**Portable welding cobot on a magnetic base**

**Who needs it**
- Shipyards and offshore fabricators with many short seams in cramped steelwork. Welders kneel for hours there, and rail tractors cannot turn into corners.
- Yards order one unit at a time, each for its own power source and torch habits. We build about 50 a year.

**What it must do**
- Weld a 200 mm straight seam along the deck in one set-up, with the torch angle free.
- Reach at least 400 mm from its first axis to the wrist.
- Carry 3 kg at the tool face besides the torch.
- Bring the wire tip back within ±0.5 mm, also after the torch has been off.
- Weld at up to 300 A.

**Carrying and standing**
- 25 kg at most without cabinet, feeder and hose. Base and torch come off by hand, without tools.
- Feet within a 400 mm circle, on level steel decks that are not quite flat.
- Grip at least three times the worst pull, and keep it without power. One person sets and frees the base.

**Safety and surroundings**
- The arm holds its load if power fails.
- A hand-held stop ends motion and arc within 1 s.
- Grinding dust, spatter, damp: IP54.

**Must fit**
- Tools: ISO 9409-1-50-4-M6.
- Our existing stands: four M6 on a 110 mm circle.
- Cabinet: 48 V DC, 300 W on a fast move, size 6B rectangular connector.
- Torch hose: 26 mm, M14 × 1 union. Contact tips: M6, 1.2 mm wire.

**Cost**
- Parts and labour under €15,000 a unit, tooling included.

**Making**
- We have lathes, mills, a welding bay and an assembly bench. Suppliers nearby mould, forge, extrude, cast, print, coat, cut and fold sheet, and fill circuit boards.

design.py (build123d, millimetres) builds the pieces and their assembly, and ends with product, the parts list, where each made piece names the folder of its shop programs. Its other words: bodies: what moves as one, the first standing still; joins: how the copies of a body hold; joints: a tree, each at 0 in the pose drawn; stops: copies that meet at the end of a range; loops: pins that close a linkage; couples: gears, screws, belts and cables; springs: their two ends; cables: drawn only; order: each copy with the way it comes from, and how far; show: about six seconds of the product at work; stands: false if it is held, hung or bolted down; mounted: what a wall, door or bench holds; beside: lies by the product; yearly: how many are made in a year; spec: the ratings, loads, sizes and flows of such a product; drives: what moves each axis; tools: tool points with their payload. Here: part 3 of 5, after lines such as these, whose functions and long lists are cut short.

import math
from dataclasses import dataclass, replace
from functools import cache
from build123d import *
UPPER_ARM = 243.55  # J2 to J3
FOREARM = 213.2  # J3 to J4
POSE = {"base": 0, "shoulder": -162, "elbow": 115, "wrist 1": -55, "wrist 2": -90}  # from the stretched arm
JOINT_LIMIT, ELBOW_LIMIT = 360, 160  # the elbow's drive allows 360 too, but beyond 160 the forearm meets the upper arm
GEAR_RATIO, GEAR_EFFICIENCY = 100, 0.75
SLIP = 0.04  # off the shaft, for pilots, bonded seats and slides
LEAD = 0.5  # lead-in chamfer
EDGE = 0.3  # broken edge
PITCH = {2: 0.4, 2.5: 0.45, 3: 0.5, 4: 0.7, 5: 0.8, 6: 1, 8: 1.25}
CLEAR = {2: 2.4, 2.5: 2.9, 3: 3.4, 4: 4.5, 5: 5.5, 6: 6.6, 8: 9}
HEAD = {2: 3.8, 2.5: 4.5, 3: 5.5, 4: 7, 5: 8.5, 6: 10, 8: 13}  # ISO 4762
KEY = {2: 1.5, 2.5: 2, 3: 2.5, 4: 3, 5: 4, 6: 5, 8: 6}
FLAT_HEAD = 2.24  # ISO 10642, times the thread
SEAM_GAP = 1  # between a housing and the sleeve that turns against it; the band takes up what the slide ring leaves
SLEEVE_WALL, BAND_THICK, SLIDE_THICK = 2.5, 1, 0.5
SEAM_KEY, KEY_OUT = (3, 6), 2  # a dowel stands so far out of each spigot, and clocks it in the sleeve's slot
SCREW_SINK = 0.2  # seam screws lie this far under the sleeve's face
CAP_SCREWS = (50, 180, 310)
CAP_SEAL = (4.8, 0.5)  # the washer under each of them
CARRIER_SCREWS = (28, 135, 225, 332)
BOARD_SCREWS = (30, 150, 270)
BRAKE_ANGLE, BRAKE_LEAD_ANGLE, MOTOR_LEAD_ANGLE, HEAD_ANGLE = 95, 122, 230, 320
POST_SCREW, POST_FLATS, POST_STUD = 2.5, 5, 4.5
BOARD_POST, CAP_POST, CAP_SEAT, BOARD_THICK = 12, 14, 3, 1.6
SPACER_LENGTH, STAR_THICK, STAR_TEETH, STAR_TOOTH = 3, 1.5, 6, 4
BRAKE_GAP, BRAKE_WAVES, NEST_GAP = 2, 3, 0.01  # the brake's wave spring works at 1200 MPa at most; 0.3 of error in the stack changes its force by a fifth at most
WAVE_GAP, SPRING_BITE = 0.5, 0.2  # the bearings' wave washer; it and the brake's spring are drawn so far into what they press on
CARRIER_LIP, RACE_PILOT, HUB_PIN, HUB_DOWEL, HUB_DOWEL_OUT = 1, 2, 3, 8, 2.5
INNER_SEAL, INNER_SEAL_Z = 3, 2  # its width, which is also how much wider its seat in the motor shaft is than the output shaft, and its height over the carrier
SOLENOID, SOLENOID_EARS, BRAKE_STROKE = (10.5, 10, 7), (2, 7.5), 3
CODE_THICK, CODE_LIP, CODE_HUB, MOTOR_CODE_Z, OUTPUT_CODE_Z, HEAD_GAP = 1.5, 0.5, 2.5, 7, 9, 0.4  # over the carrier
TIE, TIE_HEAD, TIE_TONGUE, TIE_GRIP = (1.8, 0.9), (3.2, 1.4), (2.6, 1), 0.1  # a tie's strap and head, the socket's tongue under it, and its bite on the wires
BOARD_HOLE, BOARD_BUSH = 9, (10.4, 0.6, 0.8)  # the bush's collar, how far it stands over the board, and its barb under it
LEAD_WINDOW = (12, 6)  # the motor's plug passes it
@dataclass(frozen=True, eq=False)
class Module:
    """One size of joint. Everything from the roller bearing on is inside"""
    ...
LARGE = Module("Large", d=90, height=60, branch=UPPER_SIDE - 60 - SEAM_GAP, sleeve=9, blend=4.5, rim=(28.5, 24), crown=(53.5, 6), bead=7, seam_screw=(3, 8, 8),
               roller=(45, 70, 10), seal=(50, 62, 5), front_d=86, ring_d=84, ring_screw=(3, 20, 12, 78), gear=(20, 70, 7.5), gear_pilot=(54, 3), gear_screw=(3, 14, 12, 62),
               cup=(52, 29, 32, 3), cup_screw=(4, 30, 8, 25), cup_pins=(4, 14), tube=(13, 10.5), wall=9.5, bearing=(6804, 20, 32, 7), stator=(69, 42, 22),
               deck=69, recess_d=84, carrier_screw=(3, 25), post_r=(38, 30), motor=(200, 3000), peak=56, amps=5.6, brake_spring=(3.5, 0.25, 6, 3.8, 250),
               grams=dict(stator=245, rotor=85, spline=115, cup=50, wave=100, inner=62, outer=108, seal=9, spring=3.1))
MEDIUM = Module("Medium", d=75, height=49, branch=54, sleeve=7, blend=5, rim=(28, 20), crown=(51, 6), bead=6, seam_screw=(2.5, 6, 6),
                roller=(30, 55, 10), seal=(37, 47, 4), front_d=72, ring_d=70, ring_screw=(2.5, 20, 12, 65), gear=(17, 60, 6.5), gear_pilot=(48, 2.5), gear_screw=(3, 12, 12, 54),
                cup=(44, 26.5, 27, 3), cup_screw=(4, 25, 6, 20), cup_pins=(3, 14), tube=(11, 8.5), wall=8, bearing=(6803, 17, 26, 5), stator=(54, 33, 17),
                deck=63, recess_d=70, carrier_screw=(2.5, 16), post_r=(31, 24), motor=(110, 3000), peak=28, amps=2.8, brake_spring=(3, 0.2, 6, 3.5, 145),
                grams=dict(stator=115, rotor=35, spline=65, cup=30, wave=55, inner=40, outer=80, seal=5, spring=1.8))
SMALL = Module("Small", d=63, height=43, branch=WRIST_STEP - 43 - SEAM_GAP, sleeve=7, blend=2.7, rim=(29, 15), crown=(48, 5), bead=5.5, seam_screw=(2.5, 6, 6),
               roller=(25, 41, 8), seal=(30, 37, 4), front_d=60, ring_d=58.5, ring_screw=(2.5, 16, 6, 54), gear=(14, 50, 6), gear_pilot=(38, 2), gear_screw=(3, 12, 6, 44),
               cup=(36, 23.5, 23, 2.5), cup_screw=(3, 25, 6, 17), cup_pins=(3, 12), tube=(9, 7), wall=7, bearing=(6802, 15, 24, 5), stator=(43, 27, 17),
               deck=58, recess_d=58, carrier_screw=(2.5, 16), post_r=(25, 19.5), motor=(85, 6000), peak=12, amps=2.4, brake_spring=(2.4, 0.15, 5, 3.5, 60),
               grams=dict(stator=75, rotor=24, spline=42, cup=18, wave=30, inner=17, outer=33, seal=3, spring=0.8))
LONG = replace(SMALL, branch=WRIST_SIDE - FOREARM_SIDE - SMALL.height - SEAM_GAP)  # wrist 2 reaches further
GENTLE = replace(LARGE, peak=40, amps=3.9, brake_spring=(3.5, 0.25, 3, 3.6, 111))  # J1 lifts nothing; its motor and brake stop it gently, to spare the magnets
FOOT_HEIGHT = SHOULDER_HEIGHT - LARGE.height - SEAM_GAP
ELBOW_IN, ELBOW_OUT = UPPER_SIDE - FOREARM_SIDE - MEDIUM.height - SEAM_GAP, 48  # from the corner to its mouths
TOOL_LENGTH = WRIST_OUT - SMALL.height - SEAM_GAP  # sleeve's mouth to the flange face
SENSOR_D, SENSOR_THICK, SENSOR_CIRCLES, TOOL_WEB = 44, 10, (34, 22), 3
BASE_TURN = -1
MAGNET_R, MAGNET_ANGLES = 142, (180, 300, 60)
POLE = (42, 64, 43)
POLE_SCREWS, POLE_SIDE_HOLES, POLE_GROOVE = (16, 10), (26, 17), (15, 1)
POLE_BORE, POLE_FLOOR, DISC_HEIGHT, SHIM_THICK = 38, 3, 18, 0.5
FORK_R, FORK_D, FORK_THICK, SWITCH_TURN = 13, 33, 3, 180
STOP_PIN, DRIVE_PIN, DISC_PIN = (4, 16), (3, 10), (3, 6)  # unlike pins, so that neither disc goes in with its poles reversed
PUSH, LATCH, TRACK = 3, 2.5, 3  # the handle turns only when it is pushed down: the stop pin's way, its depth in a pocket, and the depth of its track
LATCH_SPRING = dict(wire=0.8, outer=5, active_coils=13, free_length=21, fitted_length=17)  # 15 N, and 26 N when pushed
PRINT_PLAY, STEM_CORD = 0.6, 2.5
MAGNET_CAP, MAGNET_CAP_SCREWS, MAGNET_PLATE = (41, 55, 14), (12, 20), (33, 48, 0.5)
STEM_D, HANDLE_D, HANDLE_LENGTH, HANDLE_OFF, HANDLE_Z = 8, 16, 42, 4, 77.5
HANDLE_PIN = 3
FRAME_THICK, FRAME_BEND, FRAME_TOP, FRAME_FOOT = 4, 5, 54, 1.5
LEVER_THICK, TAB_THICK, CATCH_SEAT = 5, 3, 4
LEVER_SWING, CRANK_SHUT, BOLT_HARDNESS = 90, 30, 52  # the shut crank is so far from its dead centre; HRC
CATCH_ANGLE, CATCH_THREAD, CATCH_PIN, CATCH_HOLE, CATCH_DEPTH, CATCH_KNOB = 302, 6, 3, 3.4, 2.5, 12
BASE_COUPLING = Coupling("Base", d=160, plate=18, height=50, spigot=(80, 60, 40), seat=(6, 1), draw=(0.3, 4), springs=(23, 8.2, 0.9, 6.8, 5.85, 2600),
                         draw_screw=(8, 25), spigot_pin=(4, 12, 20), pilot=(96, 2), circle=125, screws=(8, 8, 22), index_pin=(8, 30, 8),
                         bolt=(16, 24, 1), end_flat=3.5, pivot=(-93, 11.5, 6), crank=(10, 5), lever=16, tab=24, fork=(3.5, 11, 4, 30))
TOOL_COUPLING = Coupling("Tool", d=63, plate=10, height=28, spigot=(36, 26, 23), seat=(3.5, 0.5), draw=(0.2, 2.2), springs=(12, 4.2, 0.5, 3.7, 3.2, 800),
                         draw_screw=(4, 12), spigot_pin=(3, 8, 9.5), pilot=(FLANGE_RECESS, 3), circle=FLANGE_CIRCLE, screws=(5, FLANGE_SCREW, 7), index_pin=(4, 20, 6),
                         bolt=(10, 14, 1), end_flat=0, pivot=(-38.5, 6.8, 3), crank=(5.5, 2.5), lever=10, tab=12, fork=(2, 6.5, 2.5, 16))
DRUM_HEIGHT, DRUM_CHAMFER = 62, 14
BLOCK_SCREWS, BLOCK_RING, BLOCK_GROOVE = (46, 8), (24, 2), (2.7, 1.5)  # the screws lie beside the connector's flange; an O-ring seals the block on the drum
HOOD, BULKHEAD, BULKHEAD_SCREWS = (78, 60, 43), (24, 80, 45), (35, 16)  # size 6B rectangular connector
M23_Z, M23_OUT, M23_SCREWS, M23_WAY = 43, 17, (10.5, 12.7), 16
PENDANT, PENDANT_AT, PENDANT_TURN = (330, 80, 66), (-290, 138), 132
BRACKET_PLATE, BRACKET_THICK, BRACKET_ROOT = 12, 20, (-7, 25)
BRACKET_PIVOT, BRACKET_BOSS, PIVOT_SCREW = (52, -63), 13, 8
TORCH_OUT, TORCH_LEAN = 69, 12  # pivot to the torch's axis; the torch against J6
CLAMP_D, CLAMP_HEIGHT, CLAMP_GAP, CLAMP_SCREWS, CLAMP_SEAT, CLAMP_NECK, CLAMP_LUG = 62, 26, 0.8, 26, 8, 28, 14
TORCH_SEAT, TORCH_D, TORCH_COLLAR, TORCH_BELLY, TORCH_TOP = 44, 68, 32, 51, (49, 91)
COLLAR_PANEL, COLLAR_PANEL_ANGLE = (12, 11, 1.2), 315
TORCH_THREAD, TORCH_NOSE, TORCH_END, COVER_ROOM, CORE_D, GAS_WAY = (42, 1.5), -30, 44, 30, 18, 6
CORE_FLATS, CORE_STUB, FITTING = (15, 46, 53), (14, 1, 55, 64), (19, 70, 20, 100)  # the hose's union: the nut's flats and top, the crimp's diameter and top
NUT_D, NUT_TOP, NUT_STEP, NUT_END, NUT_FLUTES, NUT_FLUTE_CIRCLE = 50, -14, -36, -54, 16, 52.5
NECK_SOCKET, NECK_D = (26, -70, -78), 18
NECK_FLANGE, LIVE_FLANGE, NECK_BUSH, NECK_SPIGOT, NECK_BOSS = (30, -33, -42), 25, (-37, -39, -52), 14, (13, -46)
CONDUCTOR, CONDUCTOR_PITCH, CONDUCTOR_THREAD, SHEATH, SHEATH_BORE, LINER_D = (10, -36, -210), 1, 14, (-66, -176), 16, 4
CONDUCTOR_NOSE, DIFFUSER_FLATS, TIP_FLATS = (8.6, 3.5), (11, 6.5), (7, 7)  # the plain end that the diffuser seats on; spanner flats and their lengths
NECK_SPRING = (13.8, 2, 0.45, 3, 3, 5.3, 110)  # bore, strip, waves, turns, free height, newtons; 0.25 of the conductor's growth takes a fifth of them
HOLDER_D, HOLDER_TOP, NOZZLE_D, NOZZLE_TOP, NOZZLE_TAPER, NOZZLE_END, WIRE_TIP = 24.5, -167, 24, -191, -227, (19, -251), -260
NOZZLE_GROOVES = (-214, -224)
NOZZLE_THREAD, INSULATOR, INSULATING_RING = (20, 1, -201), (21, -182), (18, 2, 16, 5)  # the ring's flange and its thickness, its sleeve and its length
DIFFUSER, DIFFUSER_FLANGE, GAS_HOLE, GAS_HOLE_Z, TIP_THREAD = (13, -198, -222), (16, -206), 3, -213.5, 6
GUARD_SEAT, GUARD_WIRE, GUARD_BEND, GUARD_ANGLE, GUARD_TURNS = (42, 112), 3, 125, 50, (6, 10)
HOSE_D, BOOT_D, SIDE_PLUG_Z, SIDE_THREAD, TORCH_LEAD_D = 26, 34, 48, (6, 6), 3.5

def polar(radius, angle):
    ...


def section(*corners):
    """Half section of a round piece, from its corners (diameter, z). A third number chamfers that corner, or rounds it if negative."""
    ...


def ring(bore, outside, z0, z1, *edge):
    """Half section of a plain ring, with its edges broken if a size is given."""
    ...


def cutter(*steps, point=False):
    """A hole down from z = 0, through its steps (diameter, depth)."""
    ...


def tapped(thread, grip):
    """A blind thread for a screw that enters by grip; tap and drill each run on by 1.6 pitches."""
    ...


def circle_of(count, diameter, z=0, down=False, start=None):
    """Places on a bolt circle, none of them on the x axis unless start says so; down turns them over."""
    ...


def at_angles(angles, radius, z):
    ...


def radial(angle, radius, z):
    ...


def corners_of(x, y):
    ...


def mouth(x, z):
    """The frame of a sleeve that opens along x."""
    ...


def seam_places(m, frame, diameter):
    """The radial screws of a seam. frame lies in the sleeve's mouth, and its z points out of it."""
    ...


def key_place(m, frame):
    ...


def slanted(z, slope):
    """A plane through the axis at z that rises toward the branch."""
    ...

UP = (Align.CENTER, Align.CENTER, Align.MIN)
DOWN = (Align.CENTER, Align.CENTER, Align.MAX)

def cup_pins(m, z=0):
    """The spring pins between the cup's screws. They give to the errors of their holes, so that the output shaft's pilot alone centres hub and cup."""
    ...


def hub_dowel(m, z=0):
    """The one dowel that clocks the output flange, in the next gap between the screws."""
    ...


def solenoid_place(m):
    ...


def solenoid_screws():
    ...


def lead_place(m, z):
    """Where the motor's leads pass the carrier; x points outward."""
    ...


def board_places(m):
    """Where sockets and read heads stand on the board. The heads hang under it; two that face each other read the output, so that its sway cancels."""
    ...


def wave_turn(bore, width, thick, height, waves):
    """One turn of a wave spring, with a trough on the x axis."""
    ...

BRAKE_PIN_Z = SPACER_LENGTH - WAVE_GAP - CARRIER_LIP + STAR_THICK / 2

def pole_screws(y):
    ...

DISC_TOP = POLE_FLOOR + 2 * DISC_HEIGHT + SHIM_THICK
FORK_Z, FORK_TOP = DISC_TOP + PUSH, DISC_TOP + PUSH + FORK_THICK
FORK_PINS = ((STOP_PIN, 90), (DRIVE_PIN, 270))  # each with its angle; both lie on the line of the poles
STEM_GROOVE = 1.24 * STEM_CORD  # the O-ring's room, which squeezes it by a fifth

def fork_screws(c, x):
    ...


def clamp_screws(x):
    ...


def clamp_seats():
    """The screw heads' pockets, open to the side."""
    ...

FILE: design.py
@cache
def make_clamp_cap():
    with BuildPart() as cap:
        with BuildSketch():
            Circle(CLAMP_D / 2)
            Circle(TORCH_SEAT / 2, mode=Mode.SUBTRACT)
            split(bisect_by=Plane.YZ.offset(CLAMP_GAP / 2))
        extrude(amount=CLAMP_HEIGHT / 2, both=True)
        extrude(clamp_seats(), CLAMP_D / 2, mode=Mode.SUBTRACT)
        with Locations(*clamp_screws(CLAMP_SEAT)):
            Hole(CLEAR[4] / 2)
    return cap.part


@cache
def make_torch_body():
    """It insulates the live core from the clamp and the arm. The nut screws on its nose, and the cover on its other end."""
    thread, pitch = TORCH_THREAD
    relief = thread - 1.6 * pitch
    with BuildPart() as body:
        revolve(section((CORE_D, TORCH_NOSE, LEAD), (thread, TORCH_NOSE, 1), (thread, NUT_TOP - 3), (relief, NUT_TOP - 3), (relief, NUT_TOP + 0.5), (TORCH_SEAT, NUT_TOP + 0.5, EDGE),
                        (TORCH_SEAT, TORCH_COLLAR - 3, EDGE), (relief, TORCH_COLLAR - 3), (relief, TORCH_COLLAR + 0.5), (thread, TORCH_COLLAR + 0.5), (thread, TORCH_END, 1), (CORE_D, TORCH_END, LEAD)), Axis.Z)
    return body.part


@cache
def make_torch_cover():
    """Unscrewed, it slides back along the hose with boot and guard, and lays the union bare for two spanners."""
    (thread, _), (top_d, top), (seat, seat_top) = TORCH_THREAD, TORCH_TOP, GUARD_SEAT
    with BuildPart() as cover:
        revolve(section((thread, TORCH_COLLAR), (TORCH_D, TORCH_COLLAR, LEAD), (TORCH_D, TORCH_BELLY, -30), (top_d, top), (seat, top), (seat, seat_top, 1), (BOOT_D, seat_top, LEAD),
                        (BOOT_D, top - 16), (COVER_ROOM, top - 16), (COVER_ROOM, TORCH_END), (thread + 0.4, TORCH_END), (thread + 0.4, TORCH_END - 3), (thread, TORCH_END - 3)), Axis.Z)
        with Locations(radial(180, TORCH_D / 2, SIDE_PLUG_Z - 5)):
            add(tapped(*SIDE_THREAD), mode=Mode.SUBTRACT)
    return cover.part


def collar_panel():
    """The square recess in the collar's side, drawn on its floor."""
    width, height, depth = COLLAR_PANEL
    with BuildSketch(Plane(radial(0, (TORCH_D + 1) / 2 - depth, (CLAMP_HEIGHT / 2 + TORCH_COLLAR) / 2 + 1))) as panel:
        RectangleRounded(height, width, 1.6)
    return panel.sketch


@cache
def make_torch_collar():
    with BuildPart() as collar:
        revolve(section((TORCH_SEAT + 0.1, CLAMP_HEIGHT / 2), (TORCH_D + 1, CLAMP_HEIGHT / 2, 2.5), (TORCH_D + 1, TORCH_COLLAR, LEAD), (TORCH_SEAT + 0.1, TORCH_COLLAR, 1)), Axis.Z)
        extrude(collar_panel(), 2 * COLLAR_PANEL[2], mode=Mode.SUBTRACT)
    return collar.part


@cache
def make_torch_core():
    face, (flats, low, shoulder), (thread, pitch, start, top) = NECK_FLANGE[1], CORE_FLATS, CORE_STUB
    with BuildPart() as core:
        revolve(section((NECK_SPIGOT, face, LEAD), (LIVE_FLANGE, face, EDGE), (LIVE_FLANGE, TORCH_NOSE), (CORE_D - SLIP, TORCH_NOSE), (CORE_D - SLIP, shoulder, LEAD),
                        (thread - 1.6 * pitch, shoulder), (thread - 1.6 * pitch, start), (thread, start), (thread, top, 0.7), (GAS_WAY, top),
                        (GAS_WAY, face + 13), (NECK_SPIGOT, face + 13)), Axis.Z)
        with Locations(*circle_of(2, flats, low, start=0)):  # a spanner holds it here while the union is tightened
            Box(3, CORE_D, shoulder - low, align=(Align.MIN, Align.CENTER, Align.MIN), mode=Mode.SUBTRACT)
    return core.part

@cache
def make_hose_fitting():
    """It comes crimped on the hose. Its union nut draws its nipple onto the core's end; the two are drawn as one"""
    (thread, _, start, seat), (flats, nut_top, crimp, top) = CORE_STUB, FITTING
    with BuildPart() as fitting:
        with BuildSketch(Plane.XY.offset(start)):
            RegularPolygon(flats / 2, 6, major_radius=False)
        extrude(amount=nut_top - start)
        revolve(section((0, nut_top), (thread, nut_top), (thread, nut_top + 3), (crimp, nut_top + 3, LEAD), (crimp, top, LEAD), (0, top)), Axis.Z)
        revolve(section((0, start), (thread, start), (thread, seat), (GAS_WAY, seat), (GAS_WAY, top), (0, top)), Axis.Z, mode=Mode.SUBTRACT)
    return fitting.part


@cache
def make_torch_nut():
    (thread, _), (flange, _, seat) = TORCH_THREAD, NECK_FLANGE
    bore = NECK_SOCKET[0] + 0.2
    with BuildPart() as nut:
        revolve(section((thread, NUT_TOP), (NUT_D, NUT_TOP, LEAD), (NUT_D, NUT_STEP, LEAD), (35, NUT_STEP), (32, NUT_END, 1), (bore, NUT_END), (bore, seat), (flange + 0.5, seat),
                        (flange + 0.5, TORCH_NOSE - 3), (thread + 0.4, TORCH_NOSE - 3), (thread + 0.4, TORCH_NOSE), (thread, TORCH_NOSE)), Axis.Z)
        with Locations(*circle_of(NUT_FLUTES, NUT_FLUTE_CIRCLE, NUT_STEP)):
            Cylinder(3, NUT_TOP - NUT_STEP, align=UP, mode=Mode.SUBTRACT)
    return nut.part


@cache
def make_neck_plug():
    """The nut presses its flange on the core's, and there the welding current passes."""
    face, (boss, end), back = NECK_FLANGE[1], NECK_BOSS, NECK_BUSH[0]
    spigot = NECK_SPIGOT - SLIP
    with BuildPart() as plug:
        revolve(section((GAS_WAY, face + 12), (spigot, face + 12, LEAD), (spigot, face + 8), (NECK_SPIGOT - 2.4, face + 8), (NECK_SPIGOT - 2.4, face + 6), (spigot, face + 6), (spigot, face),
                        (LIVE_FLANGE, face, EDGE), (LIVE_FLANGE, back, EDGE), (boss, back), (boss, end, EDGE), (CONDUCTOR[0] + 0.1, end), (CONDUCTOR[0] + 0.1, CONDUCTOR[1]), (GAS_WAY, CONDUCTOR[1])), Axis.Z)
    return plug.part


@cache
def make_neck_bush():
    """It keeps the current off the neck's socket and sheath, which a hand or the work may touch, and its rim keeps it off the nut."""
    flange, bore, (top, under, end) = NECK_FLANGE[0], NECK_BOSS[0] + 0.1, NECK_BUSH
    with BuildPart() as bush:
        revolve(section((bore, top), (LIVE_FLANGE + 0.2, top), (LIVE_FLANGE + 0.2, TORCH_NOSE - 0.5, EDGE), (flange, TORCH_NOSE - 0.5), (flange, under), (SHEATH_BORE - SLIP, under), (SHEATH_BORE - SLIP, end, EDGE), (bore, end)), Axis.Z)
    return bush.part


@cache
def make_neck_socket():
    (flange, _, seat), (d, taper, end), top = NECK_FLANGE, NECK_SOCKET, NECK_BUSH[1]
    with BuildPart() as socket:
        revolve(section((SHEATH_BORE, top, EDGE), (flange, top, EDGE), (flange, seat), (d, seat), (d, taper, -8), (d - 4.5, end), (NECK_D + 0.1, end), (NECK_D + 0.1, SHEATH[0]),
                        (SHEATH_BORE, SHEATH[0])), Axis.Z)
    return socket.part


@cache
def make_neck_sheath():
    with BuildPart() as sheath:
        revolve(ring(SHEATH_BORE, NECK_D, SHEATH[1], SHEATH[0]), Axis.Z)
    return sheath.part


@cache
def make_neck_conductor():
    (d, top, end), (nose, length) = CONDUCTOR, CONDUCTOR_NOSE
    with BuildPart() as conductor:
        revolve(section((GAS_WAY, end), (nose, end), (nose, end + length - (d - nose) / 2), (d, end + length), (d, top), (GAS_WAY, top)), Axis.Z)
    return conductor.part


@cache
def make_neck_spring():
    """Between sheath and upper ceramic ring: it keeps holder and nozzle tight on the diffuser's flange while the conductor grows. Its turns lie crest to crest."""
    bore, width, strip, waves, turns, *_ = NECK_SPRING
    pitch = (SHEATH[1] - INSULATOR[1] - INSULATING_RING[1] + SPRING_BITE / 2) / turns
    turn = wave_turn(bore, width, strip, pitch + SPRING_BITE / 2, waves)
    with BuildPart() as spring, Locations(*[Pos(0, 0, k * pitch) * Rot(0, 0, k * 180 / waves) for k in range(turns)]):
        add(turn)
    return spring.part


@cache
def make_neck_insulator():
    """It only centres the nozzle holder on the sheath, which slides in it; the spring's force passes it by."""
    d, step = INSULATOR
    with BuildPart() as insulator:
        revolve(section((NECK_D + 0.1, HOLDER_TOP, EDGE), (d + SLIP, HOLDER_TOP), (d + SLIP, step, EDGE), (NECK_D + 0.1, step)), Axis.Z)
    return insulator.part


@cache
def make_nozzle_holder():
    (thread, pitch, end), (d, step), nose = NOZZLE_THREAD, INSULATOR, INSULATING_RING[2]
    with BuildPart() as holder:
        revolve(section((d, HOLDER_TOP, EDGE), (HOLDER_D, HOLDER_TOP, LEAD), (HOLDER_D, NOZZLE_TOP), (thread - 1.5 * pitch, NOZZLE_TOP), (thread - 1.5 * pitch, NOZZLE_TOP - 2), (thread, NOZZLE_TOP - 2),
                        (thread, end, 0.7), (nose, end), (nose, step), (d, step)), Axis.Z)
    return holder.part


@cache
def make_insulating_ring():
    """One sits in each end of the nozzle holder; z = 0 is the face that bears on it."""
    (flange, thick, sleeve, length), bore = INSULATING_RING, DIFFUSER[0] + 0.1
    with BuildPart() as bush:
        revolve(section((bore, -thick), (flange, -thick), (flange, 0), (sleeve - 0.1, 0), (sleeve - 0.1, length, EDGE), (bore, length)), Axis.Z)
    return bush.part


DIFFUSER_TAPPED = CONDUCTOR[2] + CONDUCTOR_NOSE[1] - 1.6 * CONDUCTOR_PITCH


@cache
def make_gas_diffuser():
    """A spanner draws it down on the conductor's nose, so the thread that carries the current stays tight whatever the sheath does. Its flange holds the holder against the neck's spring."""
    (d, top, end), (flange, under), seat = DIFFUSER, DIFFUSER_FLANGE, NOZZLE_THREAD[2] - INSULATING_RING[1]
    with BuildPart() as diffuser:
        revolve(section((TIP_THREAD, top), (d, top, EDGE), (d, seat), (flange, seat), (flange, under, LEAD), (d, under), (d, end, 1), (TIP_THREAD, end)), Axis.Z)
        core, (flats, length) = CONDUCTOR[0] - CONDUCTOR_PITCH, DIFFUSER_FLATS
        with Locations((0, 0, top)):
            add(cutter((CONDUCTOR[0], top - DIFFUSER_TAPPED), (core, top - DIFFUSER_TAPPED), (core, top - CONDUCTOR[2])), mode=Mode.SUBTRACT)
        with Locations(*circle_of(2, flats, end, start=0)):
            Box(3, d, length, align=(Align.MIN, Align.CENTER, Align.MIN), mode=Mode.SUBTRACT)
        with Locations(*[radial(angle, d / 2, GAS_HOLE_Z) for angle in (0, 90, 180, 270)]):  # together as wide as the gas way
            add(cutter((GAS_HOLE, d / 2 - 2)), mode=Mode.SUBTRACT)
    return diffuser.part


@cache
def make_gas_nozzle():
    (thread, _, runs_to), (tip, end) = NOZZLE_THREAD, NOZZLE_END
    grooves = [corner for z in NOZZLE_GROOVES for corner in ((NOZZLE_D, z + 0.5), (NOZZLE_D - 0.6, z + 0.5), (NOZZLE_D - 0.6, z - 0.5), (NOZZLE_D, z - 0.5))]
    with BuildPart() as nozzle:
        revolve(section((thread, NOZZLE_TOP), (NOZZLE_D, NOZZLE_TOP, EDGE), *grooves, (NOZZLE_D, NOZZLE_TAPER, -40), (tip, end, LEAD), (tip - 4, end), (tip, NOZZLE_TAPER),
                        (tip, runs_to - 3), (thread + 0.2, runs_to - 3), (thread + 0.2, runs_to - 1), (thread, runs_to - 1)), Axis.Z)
    return nozzle.part


@cache
def make_contact_tip():
    with BuildPart() as tip:
        revolve(section((1.4, 6), (TIP_THREAD, 6, LEAD), (TIP_THREAD, 0), (8, 0), (8, -18), (5, -24), (1.4, -24)), Axis.Z)
        with Locations(*circle_of(2, TIP_FLATS[0], -2, start=0)):
            Box(1, 8, TIP_FLATS[1], align=(Align.MIN, Align.CENTER, Align.MAX), mode=Mode.SUBTRACT)
    return tip.part


def along_guard(share):
    """A frame on the hose's bend over the torch."""
    return Pos(-GUARD_BEND, 0, GUARD_SEAT[1]) * Rot(0, -GUARD_ANGLE * share, 0) * Pos(GUARD_BEND, 0, 0)


@cache
def make_hose_boot():
    with BuildPart() as boot:
        with BuildSketch(Plane.XY.offset(GUARD_SEAT[1])) as wall:
            Circle(BOOT_D / 2 + 0.2)
            Circle(HOSE_D / 2 + 0.3, mode=Mode.SUBTRACT)
        revolve(axis=Axis((-GUARD_BEND, 0, GUARD_SEAT[1]), (0, -1, 0)), revolution_arc=GUARD_ANGLE + 2)
        extrude(wall.sketch, TORCH_TOP[1] - 16 - GUARD_SEAT[1])
    return boot.part


@cache
def make_spring_guard():
    """Close-wound on the torch cover, which it grips, then open along the hose."""
    (seat, seat_top), (close, opened), steps = GUARD_SEAT, GUARD_TURNS, 12
    mean, start = (seat + GUARD_WIRE) / 2 - SLIP, TORCH_TOP[1] + GUARD_WIRE / 2
    points = [Vector(*polar(mean, 360 * k / steps), start + (seat_top - start) * k / (close * steps)) for k in range(close * steps)]
    for k in range(opened * steps + 1):
        share = k / (opened * steps)
        points.append((along_guard(share ** 1.1) * Pos(*polar(mean - 3 * share, 360 * k / steps))).position)
    with BuildPart() as guard:
        with BuildLine() as coil:
            Spline(*points)
        with BuildSketch(Plane(coil.line @ 0, z_dir=coil.line % 0)):
            Circle(GUARD_WIRE / 2)
        sweep(is_frenet=True)
    return guard.part


@cache
def make_side_socket():
    """z points out of the torch body, and x down."""
    with BuildPart() as socket:
        with Locations((-8, 0, 0)):
            Box(22, 12, 3, align=UP)
        with Locations((-11, 0, 3)):
            Box(13, 13, 12, align=UP)
        chamfer(socket.edges().group_by(Axis.Z)[-1], 2)
        Cylinder(SIDE_THREAD[0] / 2, SIDE_THREAD[1], align=DOWN)
    return socket.part


@cache
def make_side_plug():
    with BuildPart() as plug:
        revolve(section((0, 0), (8, 0), (8, 2), (10, 2), (10, 15, 1), (0, 15)), Axis.Z)
    return plug.part


# ---- Standard screws and pins
def hex_socket(flats, z):
    with BuildSketch(Plane.XY.offset(z)) as hexagon:
        RegularPolygon(flats / 2, 6, major_radius=False)
    return hexagon.sketch


@cache
def make_cap_screw(d, length):
    with BuildPart() as screw:
        revolve(section((0, -length), (d, -length, 0.1 * d), (d, 0), (HEAD[d], 0), (HEAD[d], d, 0.1 * d), (0, d)), Axis.Z)
        extrude(hex_socket(KEY[d], d), -0.55 * d, mode=Mode.SUBTRACT)
    return screw.part


@cache
def make_flat_screw(d, length):
    with BuildPart() as screw:
        revolve(section((0, -length), (d, -length, 0.1 * d), (d, (1 - FLAT_HEAD) * d / 2), (FLAT_HEAD * d, 0), (0, 0)), Axis.Z)
        extrude(hex_socket(KEY[d] - 0.5, 0), -0.44 * d, mode=Mode.SUBTRACT)
    return screw.part


@cache
def make_button_screw(d, length):
    with BuildPart() as screw:
        revolve(section((0, -length), (d, -length, 0.1 * d), (d, 0), (1.75 * d, 0), (1.75 * d, 0.1 * d), (1.35 * d, 0.42 * d, -0.6 * d), (0.78 * d, 0.55 * d), (0, 0.55 * d)), Axis.Z)
        extrude(hex_socket(KEY[d] - 1, 0.55 * d), -0.35 * d, mode=Mode.SUBTRACT)
    return screw.part


@cache
def make_dowel(d, length):
    with BuildPart() as pin:
        revolve(section((0, 0), (d, 0, 0.1 * d), (d, length, 0.1 * d), (0, length)), Axis.Z)
    return pin.part


@cache
def make_spring_pin(d, length):
    """Its coils close up in the hole. They are drawn as one wall, a little into the hole's"""
    with BuildPart() as pin:
        revolve(section((d / 2, 0), (d + SLIP, 0, 0.1 * d), (d + SLIP, length, 0.1 * d), (d / 2, length)), Axis.Z)
    return pin.part


# ---- The frames of the links, as the robot stands
BASE = Rot(0, 0, BASE_TURN)
COUPLING_AT = BASE * Pos(0, 0, FRAME_TOP + BASE_COUPLING.plate)
DRUM_AT = COUPLING_AT * Pos(0, 0, BASE_COUPLING.height)
FOOT_AT = DRUM_AT * Pos(0, 0, DRUM_HEIGHT)
ACROSS_SEAM = Pos(0, 0, SEAM_GAP)


def branch_of(m):
    return mouth(m.branch, m.height)


OUT_1 = FOOT_AT * Pos(0, 0, FOOT_HEIGHT) * ACROSS_SEAM  # OUT_: a joint's output side; AT_: its housing
AT_1 = OUT_1 * Rot(0, 0, 90 - BASE_TURN + POSE["base"])
OUT_2 = AT_1 * branch_of(LARGE) * ACROSS_SEAM
AT_2 = OUT_2 * Rot(0, 0, 90 + POSE["shoulder"])
AT_3 = AT_2 * Pos(UPPER_ARM, 0, LARGE.height - MEDIUM.height) * Rot(0, 0, 180)
OUT_3 = AT_3 * Rot(0, 0, 180 + POSE["elbow"])
ELBOW_AT = OUT_3 * Pos(0, 0, -SEAM_GAP - ELBOW_IN)
AT_4 = ELBOW_AT * Pos(FOREARM, 0, SMALL.height) * Rot(0, 180, 0)
OUT_4 = AT_4 * Rot(0, 0, -90 - POSE["wrist 1"])
AT_5 = OUT_4 * (branch_of(LONG) * ACROSS_SEAM).inverse()
OUT_5 = AT_5 * Rot(0, 0, -POSE["wrist 2"])
AT_6 = OUT_5 * (branch_of(SMALL) * ACROSS_SEAM).inverse()
OUT_6 = AT_6 * Rot(0, 0, 180)
TOOL_AT = OUT_6 * Pos(0, 0, -SEAM_GAP)
FLANGE_AT = TOOL_AT * Pos(0, 0, -TOOL_LENGTH)
CHANGER_AT = FLANGE_AT * Pos(0, 0, -TOOL_COUPLING.height)
BRACKET_AT = CHANGER_AT * Pos(0, 0, -TOOL_COUPLING.plate - BRACKET_PLATE)
TORCH_AT = BRACKET_AT * Pos(BRACKET_PIVOT[0], 0, BRACKET_PIVOT[1]) * Rot(0, TORCH_LEAN, 0) * Pos(TORCH_OUT, 0, 0)
PENDANT_PLACE = Pos(*PENDANT_AT) * Rot(0, 0, PENDANT_TURN)


@dataclass(frozen=True)
class Joint:
    name: str
    m: Module
    at: Location
    out: Location
    housing_body: str
    output_body: str
    sense: int  # 1 where the housing moves, -1 where the output does
    limits: tuple


def limits(name, limit):
    return -limit - POSE[name], limit - POSE[name]


J1, J2, J3, J4, J5, J6 = ARM = (
    Joint("J1 base", GENTLE, AT_1, OUT_1, "shoulder", "base", 1, limits("base", JOINT_LIMIT)),
    Joint("J2 shoulder", LARGE, AT_2, OUT_2, "upper arm", "shoulder", 1, limits("shoulder", JOINT_LIMIT)),
    Joint("J3 elbow", MEDIUM, AT_3, OUT_3, "upper arm", "forearm", -1, tuple(-v for v in limits("elbow", ELBOW_LIMIT)[::-1])),
    Joint("J4 wrist 1", SMALL, AT_4, OUT_4, "forearm", "wrist 1", -1, limits("wrist 1", JOINT_LIMIT)),
    Joint("J5 wrist 2", LONG, AT_5, OUT_5, "wrist 1", "wrist 2", -1, limits("wrist 2", JOINT_LIMIT)),
    Joint("J6 wrist 3", SMALL, AT_6, OUT_6, "wrist 2", "tool", -1, ()))

# ---- The list of pieces
ALU, STRONG_ALU, CAST_ALU = "aluminium 6061-T6", "aluminium 7075-T6", "aluminium A356"
STEEL, STAINLESS, BRASS, ACETAL, LAMINATE = "free-cutting steel 11SMnPb30", "stainless steel 303", "brass C360", "acetal (POM)", "phenolic laminate"
GREY, BLUE, BLACK, YELLOW, NICKEL = "#77777a paint", "#3aa6e4 plastic", "#17181a anodised aluminium", "#f4c400 plastic", "nickel"
pieces = {}


def made(name, material, finish, **more):
    pieces[name] = {"folder": name.lower().replace(" ", "_"), "material": material, "finish": finish, **more}


def bought(name, what, material=None, finish=None, grams=None, **more):
    stated = {"material": material, "finish": finish, "grams": grams}
    pieces[name] = {"bought": what, **{word: value for word, value in stated.items() if value}, **more}


def thread(male, d, start, end, pitch=None):
    return {"male": male, "d": d, "pitch": pitch or PITCH[d], "from": list(start), "to": list(end)}


def along_z(male, d, z0, z1, pitch=None):
    return thread(male, d, (0, 0, z0), (0, 0, z1), pitch)


def threads_in(d, places, depth):
    return [thread(False, d, place.position, (place * Pos(0, 0, -depth)).position) for place in places]


for m in (LARGE, MEDIUM, SMALL):
    size, g = m.name, m.grams
    made(f"{size} housing", CAST_ALU, GREY, inside="aluminium")
    made(f"{size} cap", "PA12", BLUE)
    made(f"{size} gasket", "foam", "black rubber")
    made(f"{size} seam band", "rubber NBR", "#2b2c2e rubber")
    made(f"{size} slide ring", ACETAL, "#3c3d40 plastic")
    made(f"{size} output flange", STRONG_ALU, "aluminium")
    made(f"{size} clamp ring", ALU, "aluminium")
    made(f"{size} bearing ring", ALU, "aluminium")
    made(f"{size} race retainer", "alloy steel 42CrMo4", "blackened steel")
    made(f"{size} output shaft", STEEL, "steel")
    made(f"{size} motor shaft", STEEL, "steel")
    made(f"{size} spacer", STEEL, "blackened steel")
    made(f"{size} carrier", ALU, "aluminium")
    made(f"{size} star wheel", "spring steel", "blackened steel")
    made(f"{size} drive board", "FR4", "green")
    motor = f"frameless servo motor {m.stator[0]} x {m.stator[2]}, 48 V {m.motor[0]} W {m.motor[1]} rpm"
    bought(f"{size} stator", motor, "copper", "copper", g["stator"])
    bought(f"{size} rotor", motor, "steel", "blackened steel", g["rotor"])
    gear = f"strain wave gear set, size {m.gear[0]}, {GEAR_RATIO}:1"
    bought(f"{size} wave generator", gear, "steel", "steel", g["wave"])
    bought(f"{size} flexspline", gear, "steel", "steel", g["cup"])
    bought(f"{size} circular spline", gear, "steel", "blackened steel", g["spline"])
    for race in ("inner", "outer"):
        bought(f"{size} roller {race} race", "crossed roller bearing {} x {} x {}".format(*m.roller), "steel", "steel", g[race])
        bought(f"{size} bearing {race} ring", f"BEARING {m.bearing[0]}")  # with two rubber seals
    bought(f"{size} lip seal", "shaft seal {} x {} x {}".format(*m.seal), "rubber NBR", "black rubber", g["seal"])
    bought(f"{size} wave washer", f"wave spring washer for a {m.bearing[2]} mm bearing seat, 60 N", "spring steel", "steel", 0.5, flexible=True)
    bought(f"{size} inner seal", f"rotary lip seal {m.tube[0]} x {m.tube[0] + INNER_SEAL} x {INNER_SEAL}", "rubber FKM", "black rubber", 0.3)
    bought(f"{size} brake spring", "nested wave spring for a {} mm shaft, {} waves, strip {} x {}, {} turns, {} free, {} N at {}".format(m.shaft_d, BRAKE_WAVES, *m.brake_spring, BRAKE_GAP),
           "spring steel", "steel", g["spring"], flexible=True)
    bought(f"{size} wire bush", f"flanged nylon bush {m.tube[0]} x {m.liner[1]:g}", "PA6", "white plastic", 0.4)
    made(f"{size} wire liner", "PTFE", "white plastic", flexible=True)
    bought(f"{size} circlip", f"circlip for a {m.shaft_d} mm shaft, {m.clip[1]} thick", "spring steel", "blackened steel", 1)
    bought(f"{size} motor code ring", f"encoder code ring, bore {m.shaft_d}", "steel", "dark grey plastic", 5)
    bought(f"{size} output code ring", f"absolute magnetic encoder code ring, bore {m.tube[0]}", "steel", "dark grey plastic", 3)
made("Long housing", CAST_ALU, GREY, inside="aluminium")
bought("Gentle brake spring", "nested wave spring for a {} mm shaft, {} waves, strip {} x {}, {} turns, {} free, {} N at {}".format(GENTLE.shaft_d, BRAKE_WAVES, *GENTLE.brake_spring, BRAKE_GAP),
       "spring steel", "steel", 1.6, flexible=True)
for length in (SMALL.cup_pins[1], LARGE.cup_pins[1]):
    bought(f"Spring pin {HUB_PIN}x{length}", f"coiled spring pin ISO 8748 {HUB_PIN} x {length}, heavy duty", "spring steel", "blackened steel", round(0.04 * length, 1))
for name, grams in (("Brake solenoid", 6), ("Brake pin", 0.4)):
    bought(name, "pull solenoid with sprung pin, 48 V 1.5 W, 3 mm stroke", "steel", "zinc steel", grams)
for name, length in (("Board post", BOARD_POST), ("Cap post", CAP_POST)):
    bought(name, f"hexagon spacer M2.5 x {length}, male-female", "brass", NICKEL, 2,
           threads=[along_z(True, POST_SCREW, 0, -POST_STUD), along_z(False, POST_SCREW, length, length - 7)])
bought("Lead bush", "slit rubber grommet for a {} x {} slot".format(*LEAD_WINDOW), "rubber NBR", "black rubber", 0.4)
bought("Bus socket", "keyed board socket with a tongue for a cable tie, and three plugs: two single poles 3.5 mm across, 100 V 25 A, and one 5 mm across with 3 signal poles, 1 A", "PA6", "black plastic", 1)
bought("Cable tie", f"miniature cable tie {TIE[0]} x 71", "PA6", "white plastic", 0.1)
bought("Board bush", f"slit nylon snap bush for a {BOARD_HOLE} mm hole", "PA6", "white plastic", 0.1)
bought("Cap seal", f"captive nylon sealing washer M{POST_SCREW}", "PA6", "white plastic", 0.01)
bought("Motor socket", "keyed board socket with plug, 3 poles, 100 V 9 A", "PA6", "white plastic", 1)
bought("Brake socket", "keyed board socket with plug, 2 poles, 60 V 1 A", "PA6", "white plastic", 0.5)
bought("Motor read head", "encoder read head, incremental, 3.3 V", "PA6", "black plastic", 0.3)
bought("Output read head", "encoder read head, absolute magnetic, 3.3 V", "PA6", "black plastic", 0.1)
for name in ("Slip ring", "Slip ring rotor"):
    bought(name, "slip ring for board mounting, with ribbed rotor, 4 circuits, 100 V 2 A", "PA6", "black plastic", 3)
for name in ("Foot", "Upper tube", "Forearm tube", "Tool body", "Tool flange", "Bracket plate", "Bracket arm", "Torch clamp", "Clamp cap"):
    made(name, ALU, "aluminium")
made("Flange seal", "foam", "black rubber")
made("Elbow", CAST_ALU, GREY, inside="aluminium")
bought("Force sensor", "six-axis force and torque sensor, 100 N 15 Nm, 48 V, CAN with 120 ohm terminator", "aluminium", "aluminium", 60,
       threads=threads_in(4, circle_of(4, SENSOR_CIRCLES[0], SENSOR_THICK) + circle_of(4, SENSOR_CIRCLES[1], down=True, start=0), 8))
bought("Tool socket", "M8 panel socket, 8 pins, 24 V 0.6 A, with cap", "brass", "dark grey plastic", 4, threads=[along_z(True, 8, 0, -6, 1)])
made("Base frame", "aluminium 5052-H32", "#17181a paint")
made("Pole housing", "mild steel S235", "zinc steel")
made("Magnet spindle", STAINLESS, "stainless steel")
made("Latch spring", "stainless steel 304", "stainless steel")
made("Magnet shim", ACETAL, "white plastic")
made("Magnet cap", "PA12", YELLOW)
made("Magnet plate", "stainless steel 304", "stainless steel")
made("Magnet handle", ALU, BLACK)
bought("Fixed magnet", "neodymium disc 38 x 18 with one groove, magnetised across its diameter", "steel", NICKEL, 149)
bought("Turning magnet", "neodymium disc 38 x 18 with two grooves, magnetised across its diameter", "steel", NICKEL, 144)
bought("Spindle O-ring", f"ORING {STEM_D}x{STEM_CORD}")
for c in (BASE_COUPLING, TOOL_COUPLING):
    for name in ("spigot", "spigot plate", "coupling socket", "lever", "fork"):
        made(f"{c.name} {name}", STRONG_ALU if name in ("spigot", "lever") else ALU, BLACK)
    made(f"{c.name} cross bolt", "alloy steel 42CrMo4", "blackened steel")
    bought(f"{c.name} draw springs", "six disc springs {} x {} x {}, {} high when free, {} at {} N".format(*c.springs), "spring steel", "blackened steel", round(0.033 * c.springs[0] ** 2 * c.springs[2]))
bought("Catch body", "sprung index plunger M6, pin 3", "stainless steel", "stainless steel", 1, threads=[along_z(True, CATCH_THREAD, 0, 0.4 - CATCH_SEAT)])
bought("Catch knob", "sprung index plunger M6, pin 3", "stainless steel", "stainless steel", 3)
made("Adapter drum", ALU, BLACK)
made("Connector block", ALU, BLACK)
for name, finish, grams in (("Bulkhead housing", "#8d9094 paint", 95), ("Connector hood", "#8d9094 paint", 165), ("Hood lever", "#9a9da0 plastic", 20)):
    bought(name, "rectangular connector size 6B, 400 V, 2 poles 40 A and 12 signal poles, with hood and locking lever", "aluminium", finish, grams)
bought("Bulkhead gasket", "flange gasket for a size 6B connector housing", "rubber NBR", "black rubber", 2)
bought("Block O-ring", "ORING {}x{}".format(*BLOCK_RING))
pieces["Connector hood"]["threads"] = [along_z(False, 20, HOOD[0], HOOD[0] - 10, 1.5)]
bought("Cable gland", "cable gland M20, for 13 mm cable", "brass", NICKEL, 40, threads=[along_z(True, 20, 0, -7, 1.5)])
for name, finish, grams in (("Tag ring", "steel", 0.7), ("Tag", "#1c3358 paint", 4.5)):
    bought(name, "key tag 60 x 10 on a split ring 25", "steel", finish, grams)
bought("M23 socket", "angled M23 flange socket with its own seal, IP67, 4 poles 30 A and 4 signal poles, 125 V", "zinc", NICKEL, 85, threads=[thread(True, 23, (-23, 0, M23_OUT), (-33, 0, M23_OUT), 1)])
bought("M23 plug", "M23 cable plug, 4 poles 30 A and 4 signal poles, 125 V", "zinc", NICKEL, 95, threads=[along_z(False, 23, 0, 11, 1)])
bought("Grommet", "sealing grommet with bend relief for 10 mm cable", "rubber", "black rubber", 3)
made("Lead clamp", "PA12", "black plastic")
for name, finish, grams in (("Hand control", YELLOW, 520), ("Stop button", "#d6231c plastic", 20), ("Control boot", "#2b2c2e rubber", 50)):
    bought(name, "pendant control station with two-channel emergency stop, 24 V", "PP", finish, grams)
made("Torch body", LAMINATE, "black plastic", threads=[along_z(True, TORCH_THREAD[0], *ends, TORCH_THREAD[1]) for ends in ((NUT_TOP - 3, TORCH_NOSE), (TORCH_COLLAR + 0.5, TORCH_END))])
made("Torch cover", LAMINATE, "black plastic", threads=[along_z(False, TORCH_THREAD[0], TORCH_COLLAR, TORCH_END - 3, TORCH_THREAD[1])])
made("Torch collar", ACETAL, "#26282a plastic")
made("Torch nut", STRONG_ALU, BLACK, threads=[along_z(False, TORCH_THREAD[0], NUT_TOP, TORCH_NOSE, TORCH_THREAD[1])])
made("Torch core", BRASS, "brass", threads=[along_z(True, CORE_STUB[0], *CORE_STUB[2:], CORE_STUB[1])])
bought("Hose fitting", "crimped power cable fitting with union nut M14 x 1, 300 A", "brass", "brass", 85, threads=[along_z(False, CORE_STUB[0], *CORE_STUB[2:], CORE_STUB[1])])
for name in ("Neck plug", "Neck socket"):
    made(name, BRASS, "brass")
made("Gas diffuser", BRASS, "brass", threads=[along_z(False, CONDUCTOR[0], DIFFUSER[1], DIFFUSER_TAPPED, CONDUCTOR_PITCH)])
made("Neck sheath", "stainless steel 304", "#8f8f8c steel")
made("Neck conductor", "copper", "copper", threads=[along_z(True, CONDUCTOR[0], CONDUCTOR[2] + CONDUCTOR_THREAD, CONDUCTOR[2] + CONDUCTOR_NOSE[1], CONDUCTOR_PITCH)])
made("Neck bush", LAMINATE, "brown plastic")
made("Neck insulator", "PTFE", "white plastic")
bought("Insulating ring", "alumina shoulder bush 13 x 16 x 7, flange 18, 1500 C", "ceramic", "white plastic", 2)
made("Nozzle holder", BRASS, "brass", threads=[along_z(True, NOZZLE_THREAD[0], NOZZLE_TOP - 2, NOZZLE_THREAD[2], NOZZLE_THREAD[1])])
made("Gas nozzle", "copper", "copper", threads=[along_z(False, NOZZLE_THREAD[0], NOZZLE_TOP, NOZZLE_THREAD[2] - 1, NOZZLE_THREAD[1])])
bought("Neck spring", "crest-to-crest wave spring, 17-7 PH, bore {}, strip {} x {}, {} waves, {} turns, {} free, {} N at 4".format(*NECK_SPRING), "stainless spring steel 301", "stainless steel", 1.1, flexible=True)
bought("Neck O-ring", "ORING 11.5x1.5")
bought("Contact tip", "contact tip M6 x 30 for 1.2 mm wire, 300 A", "copper", "copper", 9, threads=[along_z(True, TIP_THREAD, 0, 6)])
bought("Hose boot", f"hose boot for a {HOSE_D} mm torch hose", "rubber", "black rubber", 55)
bought("Spring guard", f"spring guard for a {HOSE_D} mm torch hose", "spring steel", "blackened steel", 120)
bought("Side socket", "torch interlock socket with lead and bridging plug, 2 poles, 24 V", "PA6", "black plastic", 6, threads=[along_z(True, SIDE_THREAD[0], 0, -SIDE_THREAD[1])])
bought("Side plug", "torch interlock socket with lead and bridging plug, 2 poles, 24 V", "brass", NICKEL, 6)

# ---- Where each copy stands, what it moves with, and how it gets there
places, bodies, joins, joints, stops, loops, couples, springs, drives = {}, {"base": []}, [], [], [], [], [], [], []
bus_sockets = {}
X, Y, Z = (1, 0, 0), (0, 1, 0), (0, 0, 1)
BACK_X, BACK_Y, BACK_Z = (-1, 0, 0), (0, -1, 0), (0, 0, -1)


def point(frame, *xyz):
    return [round(v, 4) for v in (frame * Pos(*xyz or (0, 0, 0))).position]


def way(frame, direction):
    return [round(v, 6) for v in (frame * Pos(*direction)).position - frame.position]


def fit(piece, body, place):
    """Adds a copy, and gives its name."""
    places.setdefault(piece, []).append(place)
    name = f"{piece}-{len(places[piece])}"
    bodies.setdefault(body, []).append(name)
    return name


def put(names, frame, direction, travel=130, **more):
    return {"put": [names] if isinstance(names, str) else names, "from": way(frame, direction), "travel": travel, **more}


def group(name, first, *steps):
    return {"group": name, "steps": [{"put": [first]}, *steps]}


def standard(kind, norm, size):
    bought(f"{kind} {size}", f"{norm} {size}", finish=None if kind == "Dowel" else "zinc steel")
    return f"{kind} {size}"


def fasten(piece, body, frame, where, travel=130):
    """Steps that put copies in along their own z; those that come the same way share a step."""
    steps = {}
    for place in where:
        steps.setdefault(tuple(way(frame * place, Z)), put([], frame * place, Z, travel))["put"].append(fit(piece, body, frame * place))
    return list(steps.values())


def screws(d, length, body, frame, where, travel=130):
    """Cap screws go in with thread locker; those of the gears are of class 12.9."""
    return fasten(standard("Cap screw", "ISO4762", f"M{d}x{length}"), body, frame, where, travel)


def dowel(d, length, body, place):
    return fit(standard("Dowel", "ISO2338", f"{d}x{length}"), body, place)


def hinge(name, on, moves, frame, direction=Z, **more):
    joints.append({"name": name, "type": "hinge", "on": on, "moves": moves, "at": point(frame), "axis": way(frame, direction), **more})


def slide(name, on, moves, frame, direction, **more):
    joints.append({"name": name, "type": "slide", "on": on, "moves": moves, "at": point(frame), "axis": way(frame, direction), **more})


def seam(m, body, frame):
    """The radial screws of a seam, and the band that is stretched over them."""
    piece = standard("Seam screw", "ISO10642", "M{}x{}".format(*m.seam_screw))
    steps = fasten(piece, body, Pos(), seam_places(m, frame, m.sleeve_d - 2 * SCREW_SINK), 12)
    return [*steps, {"put": [fit(f"{m.name} seam band", body, frame)], "in_place": "opened"}]  # it waits on the link and is stretched into place


def seam_key(m, body, frame, spigot):
    place = key_place(m, frame)
    key = dowel(*SEAM_KEY, body, place * Pos(0, 0, KEY_OUT - SEAM_KEY[1]))
    joins.append([key, spigot, "press"])
    return put(key, place, Z, 10)

def build_joint(j):
    """A joint module, built aside as a group. Its gear is put together on the bench, and then slid over the wave generator."""
    m, at, out, fixed, output = j.m, j.at, j.out, j.housing_body, j.output_body
    tag = j.name.split()[0]
    spinning, slipping, braking = f"{tag} rotor", f"{tag} star wheel", f"{tag} brake pin"

    def part(name, body, frame, z=0):
        return fit(f"{m.name} {name}", body, frame * Pos(0, 0, z))

    def bearing(z):
        rings = [part("bearing inner ring", spinning, at, z), part("bearing outer ring", fixed, at, z)]
        joins.append([rings[0], shaft, "press"])
        return rings

    housing = fit("Long housing" if m is LONG else f"{m.name} housing", fixed, at)
    stator, shaft, rotor = part("stator", fixed, at, m.z_stator), part("motor shaft", spinning, at), part("rotor", spinning, at, m.z_rotor)
    rotor_spacer, star_seat = part("spacer", spinning, at, m.z_rear - SPACER_LENGTH), part("spacer", spinning, at, m.z_star - SPACER_LENGTH)
    carrier, bush = part("carrier", fixed, at), fit("Lead bush", fixed, at * lead_place(m, m.z_top))
    star = part("star wheel", slipping, at * Rot(0, 0, BRAKE_ANGLE), m.z_star)
    spring = fit("Gentle brake spring" if m is GENTLE else f"{m.name} brake spring", spinning, at * Pos(0, 0, m.z_star + STAR_THICK - SPRING_BITE / 2))
    clip = part("circlip", spinning, at, m.z_clip)
    motor_code, output_code = part("motor code ring", spinning, at, m.z_top + MOTOR_CODE_Z), part("output code ring", output, out, m.z_top + OUTPUT_CODE_Z)
    solenoid = [fit("Brake solenoid", fixed, at * solenoid_place(m)), fit("Brake pin", braking, at * solenoid_place(m))]
    wave, cup, tube, hub = part("wave generator", spinning, at), part("flexspline", output, out), part("output shaft", output, out), part("race retainer", output, out)
    pins = [fit(f"Spring pin {HUB_PIN}x{m.cup_pins[1]}", output, out * place) for place in cup_pins(m, m.z_pins)]
    clocking = dowel(HUB_PIN, HUB_DOWEL, output, out * hub_dowel(m, m.z_race + RACE_PILOT - HUB_DOWEL_OUT))
    races = [part("roller inner race", output, out, m.z_race), part("roller outer race", fixed, at, m.z_race)]
    clamp, seal, flange = part("clamp ring", fixed, at), part("lip seal", fixed, at, 0.5), part("output flange", output, out)
    inner_seal, wire_bush = part("inner seal", spinning, at, m.z_top + INNER_SEAL_Z), part("wire bush", output, out)
    board_at = at * Pos(0, 0, m.z_board)
    board = fit(f"{m.name} drive board", fixed, board_at)
    on_board = {"branch": "Bus socket", "motor": "Motor socket", "brake": "Brake socket", "motor head": "Motor read head", "output head": "Output read head", "second head": "Output read head",
                **({"shaft": "Bus socket"} if j.limits else {})}
    soldered = [(fit(on_board[role], fixed, board_at * place), board_at * place) for role, place in board_places(m).items() if role in on_board]
    mounting = [put(name, place, Z, 20) for name, place in soldered]
    lining, guarding = [], []
    if j.limits:
        liner, board_bush = part("wire liner", output, out), fit("Board bush", fixed, board_at)
        joins.extend([[liner, tube, "press"], [board_bush, board, "snap"]])
        lining, guarding = [put(liner, at, Z)], [put(board_bush, at, Z, 20)]
    else:  # the endless joint feeds the flange through a slip ring, which takes the place of the shaft's socket; its wires turn with the shaft
        slip = [fit(name, body, board_at * Pos(0, 0, BOARD_THICK)) for name, body in (("Slip ring", fixed), ("Slip ring rotor", output))]
        joins.extend([[slip[0], board, "solder"], [slip[1], tube, "press"]])
        mounting.append(put(slip, at, Z, 20))
    joins.extend([[stator, housing, "glue"], [rotor, shaft, "glue"], [rotor_spacer, shaft, "glue"], [star_seat, shaft, "glue"], [clip, shaft, "snap"], [wave, shaft, "glue"],
                  [seal, clamp, "press"], [inner_seal, shaft, "press"], [bush, carrier, "press"], [wire_bush, flange, "press"], [hub, races[0], "press"],
                  [clocking, hub, "press"], *[[pin, piece, "press"] for pin in pins for piece in (hub, cup, tube)], *[[name, board, "solder"] for name, _ in soldered]])
    joins.extend([[motor_code, shaft, "glue"], [output_code, tube, "glue"]])  # each stops on a shoulder; a weak retaining compound holds it, so that a puller draws it whole
    ring_screw, gear_screw, cup_screw = m.ring_screw, m.gear_screw, m.cup_screw
    steps = [
        put(stator, at, Z),
        group(f"{tag} motor shaft", shaft, put(rotor, at, Z), put(rotor_spacer, at, Z), put(bearing(m.z_rear), at, Z), put(bearing(m.z_stator - m.bearing[3]), at, BACK_Z)),
        put(f"@{tag} motor shaft", at, Z),
        put(part("wave washer", fixed, at, m.z_rear_end), at, Z),
        put(carrier, at, Z),
        put(bush, at, Z),
        *screws(*m.carrier_screw, fixed, at, at_angles(CARRIER_SCREWS, m.post_r[0], m.z_top)),
        *[put(name, at, Z) for name in (star_seat, star, spring, clip, solenoid)],
        *screws(2, 5, fixed, at * solenoid_place(m) * Pos(0, 0, 1.5), solenoid_screws()),
        put(motor_code, at, Z),
        put(wave, at, BACK_Z),
        group(f"{tag} cup", hub, put(cup, at, Z), put(tube, at, Z), put(pins, at, Z, 30), put(clocking, at, BACK_Z, 30)),
        group(f"{tag} gear", part("bearing ring", fixed, at), put(races, at, BACK_Z), put(f"@{tag} cup", at, Z), put(part("circular spline", fixed, at), at, Z),
              *screws(*gear_screw[:2], fixed, at, circle_of(*gear_screw[2:], m.z_gear))),
        put(f"@{tag} gear", at, BACK_Z),
        put(clamp, at, BACK_Z),
        put(seal, at, BACK_Z),
        *screws(*ring_screw[:2], fixed, at, circle_of(*ring_screw[2:], ring_screw[0] + 0.5, down=True)),
        put(flange, at, BACK_Z),
        *screws(*cup_screw[:2], output, out, circle_of(*cup_screw[2:], m.z_heads, down=True)),
        put(wire_bush, at, BACK_Z, 30),
        put(part("slide ring", output, out, -SLIDE_THICK), at, BACK_Z),
        seam_key(m, output, out * ACROSS_SEAM.inverse(), flange),
        put(inner_seal, at, Z),
        put(output_code, at, Z),
        *lining,
        *fasten("Board post", fixed, at, at_angles(BOARD_SCREWS, m.post_r[1], m.z_top)),
        *fasten("Cap post", fixed, at, at_angles(CAP_SCREWS, m.post_r[0], m.z_top)),
        group(f"{tag} board", board, *mounting),
        put(f"@{tag} board", at, Z),
        *screws(POST_SCREW, 6, fixed, board_at, at_angles(BOARD_SCREWS, m.post_r[1], BOARD_THICK)),
        *guarding]
    bus_sockets[j.name] = [(name, place) for name, place in soldered if name.startswith("Bus socket")]
    parent, child = (output, fixed) if j.sense > 0 else (fixed, output)
    hinge(j.name, parent, child, at, (0, 0, j.sense), **({"range": list(j.limits)} if j.limits else {}))
    hinge(spinning, fixed, spinning, at)
    hinge(f"{tag} brake slip", spinning, slipping, at, holds_by=[spring, star])  # the dry friction seat holds 1.5 times the rated torque or more, and slips if the pin ever drops at speed; J1's bears no load, and slips sooner
    slide(f"{tag} brake", fixed, braking, at * solenoid_place(m) * Pos(0, 0, BRAKE_PIN_Z), BACK_X, range=[0, BRAKE_STROKE], holds_by=solenoid)  # the coil holds it back, and its spring drives it in
    couples.append({"follows": spinning, "drive": j.name, "ratio": GEAR_RATIO, "between": [wave, cup], "unit": True})
    drives.append({"joint": j.name, "by": [stator, rotor], "rated": min(m.rated, m.peak), "peak": m.peak, "speed": 6 * m.motor[1] / GEAR_RATIO, "brake": True})
    return group(tag, housing, *steps)


def close_joint(j):
    """Ties, gasket and cap go on when the whole arm is wired. Each screw comes with its sealing washer on it."""
    m, at, body = j.m, j.at, j.housing_body
    ties = [fit("Cable tie", body, place) for _, place in bus_sockets[j.name]]
    joins.extend([tie, socket, "tie"] for tie, (socket, _) in zip(ties, bus_sockets[j.name]))
    steps = [{"put": ties, "in_place": "tied"}, put(fit(f"{m.name} gasket", body, at * slanted(m.z_rim, m.rim[1]).location), at, Z, 50), put(fit(f"{m.name} cap", body, at), at, Z, 50)]
    for place in at_angles(CAP_SCREWS, m.post_r[0], m.z_top + CAP_POST + CAP_SEAT):
        screw, washer = fit(standard("Cap screw", "ISO4762", f"M{POST_SCREW}x8"), body, at * place * Pos(0, 0, CAP_SEAL[1])), fit("Cap seal", body, at * place)
        steps += [group(f"sealed {screw}", screw, put(washer, at, BACK_Z, 12)), put(f"@sealed {screw}", at, Z, 30)]
    return steps


def build_tube(piece, body, at, ends, sizes):
    tube = fit(piece, body, at)
    return [group(piece.lower(), tube, *[seam_key(m, body, at * end, tube) for m, end in zip(sizes, ends)]), put(f"@{piece.lower()}", at, Z, 40)]


def build_magnet(k, angle):
    """A switchable magnet, switched on and latched. The spindle's two pins turn the upper disc; the thicker one runs in the cap's track."""
    at, turning, pushed = BASE * Rot(0, 0, angle) * Pos(MAGNET_R, 0, 0), f"magnet disc {k}", f"magnet handle {k}"
    z_plate = POLE[2] + MAGNET_CAP[2]
    pole, disc, upper = fit("Pole housing", "base", at), fit("Fixed magnet", "base", at * Pos(0, 0, POLE_FLOOR)), fit("Turning magnet", turning, at * Pos(0, 0, DISC_TOP - DISC_HEIGHT))
    spindle, cap, plate = fit("Magnet spindle", pushed, at), fit("Magnet cap", "base", at * Pos(0, 0, POLE[2])), fit("Magnet plate", "base", at * Pos(0, 0, z_plate))
    stop_pin, drive_pin = (dowel(*pin, pushed, at * Pos(*polar(FORK_R, turn), top - pin[1])) for (pin, turn), top in zip(FORK_PINS, (FORK_TOP + TRACK + LATCH, FORK_TOP)))
    disc_pin, spring = dowel(*DISC_PIN, "base", at * Pos(0, FORK_R, POLE_GROOVE[1])), fit("Latch spring", turning, at * Pos(0, 0, DISC_TOP))
    o_ring = fit("Spindle O-ring", "base", at * Pos(0, 0, z_plate - STEM_GROOVE + STEM_CORD / 2))
    handle_pin = dowel(HANDLE_PIN, 14, pushed, at * Pos(-7, 0, HANDLE_Z) * Rot(0, 90, 0))
    joins.extend([[disc, pole, "glue"], [disc_pin, pole, "press"], [plate, cap, "glue"], *[[pin, spindle, "press"] for pin in (stop_pin, drive_pin, handle_pin)]])
    hinge(f"magnet {k}", "base", turning, at, range=[-SWITCH_TURN, 0], after={f"magnet {k} push": PUSH}, holds_by=[stop_pin, cap])
    slide(f"magnet {k} push", turning, pushed, at * Pos(0, 0, FORK_Z), BACK_Z, range=[0, PUSH])
    stops.extend({"joint": f"magnet {k}", "at": end, "between": [stop_pin, cap]} for end in (-SWITCH_TURN, 0))
    stops.extend({"joint": f"magnet {k} push", "at": end, "between": [spindle, other]} for end, other in ((0, cap), (PUSH, upper)))
    springs.append({"copy": spring, "from": [turning, point(at, 0, 0, DISC_TOP)], "to": [pushed, point(at, 0, 0, DISC_TOP + LATCH_SPRING["fitted_length"])]})
    return [group(f"magnet {k}", pole, put(disc_pin, at, BACK_Z, 20), put(disc, at, Z),  # a plastic plunger lowers each disc through a guide tube
                  put(fit("Magnet shim", "base", at * Pos(0, 0, POLE_FLOOR + DISC_HEIGHT)), at, Z), put(upper, at, Z), put(spring, at, Z),
                  group(f"spindle {k}", spindle, put([stop_pin, drive_pin], at, BACK_Z, 30)), put(f"@spindle {k}", at, Z),
                  put(cap, at, Z), *screws(3, 16, "base", at * Pos(0, 0, z_plate - 4), corners_of(*MAGNET_CAP_SCREWS)),
                  put(o_ring, at, Z), put(plate, at, Z),
                  put(fit("Magnet handle", pushed, at * Pos(0, 0, HANDLE_Z) * Rot(90, 0, 0)), at, Z), put(handle_pin, at, X, 30)),
            put(f"@magnet {k}", at, X, 60),
            *fasten(standard("Button screw", "ISO7380", "M6x12"), "base", at, pole_screws(POLE[1] / 2 + FRAME_THICK), 20)]


def build_fork(c, body, at):
    return [put(fit(f"{c.name} fork", body, at), at, BACK_X, 40), *screws(*c.fork[2:], body, at, fork_screws(c, c.fork_x + c.fork[2] + 0.5), 40)]


def build_lock(c, body, at):
    """Cross bolt, lever and catch, locked. The catch is pulled, the lever swung out, and its crank pin draws the bolt."""
    tag, level = c.name.lower(), at * Pos(0, 0, c.bolt[1])
    swinging, sliding, pulled = f"{tag} lever", f"{tag} bolt", f"{tag} catch"
    socket, fork = f"{c.name} coupling socket-1", f"{c.name} fork-1"
    bolt, lever = fit(f"{c.name} cross bolt", sliding, level * mouth(0, 0) * Rot(0, 0, -90)), fit(f"{c.name} lever", swinging, level)
    crank_length, pivot_length = {16: (12, 36), 10: (8, 22)}[c.lever]
    crank = dowel(c.crank[1], crank_length, swinging, level * Pos(*c.crank_at, c.lever / 2 - crank_length))
    pivot = dowel(c.pivot[2], pivot_length, body, level * Pos(*c.pivot[:2], -pivot_length / 2))
    catch_at = level * radial(CATCH_ANGLE, c.r + CATCH_SEAT, 0)
    catch = [fit("Catch body", swinging, catch_at), fit("Catch knob", pulled, catch_at)]
    joins.extend([[crank, lever, "press"], [pivot, fork, "press"]])
    hinge(swinging, body, swinging, level * Pos(*c.pivot[:2]), BACK_Z, range=[0, LEVER_SWING], after={pulled: CATCH_DEPTH + 0.5}, holds_by=[catch[1], socket])
    slide(sliding, body, sliding, level, BACK_X, range=[0, round(c.stroke, 2)])
    slide(pulled, swinging, pulled, catch_at, Z, range=[0, CATCH_DEPTH + 0.5], holds_by=catch)  # the plunger's own spring keeps it in
    loops.append({"between": [sliding, swinging], "at": point(level, *c.crank_at, 0), "axis": way(at, Z), "type": "slot", "along": way(at, Y)})
    stops.extend([{"joint": swinging, "at": 0, "between": [lever, socket]}, {"joint": swinging, "at": LEVER_SWING, "between": [lever, fork]}])
    return [put(bolt, at, BACK_X, c.d + 30), group(swinging, lever, put(crank, at, Z, 20)), put(f"@{swinging}", at, BACK_Y, c.r + 20),
            put(pivot, at, Z, pivot_length + 3), put(catch, catch_at, Z, 15)]
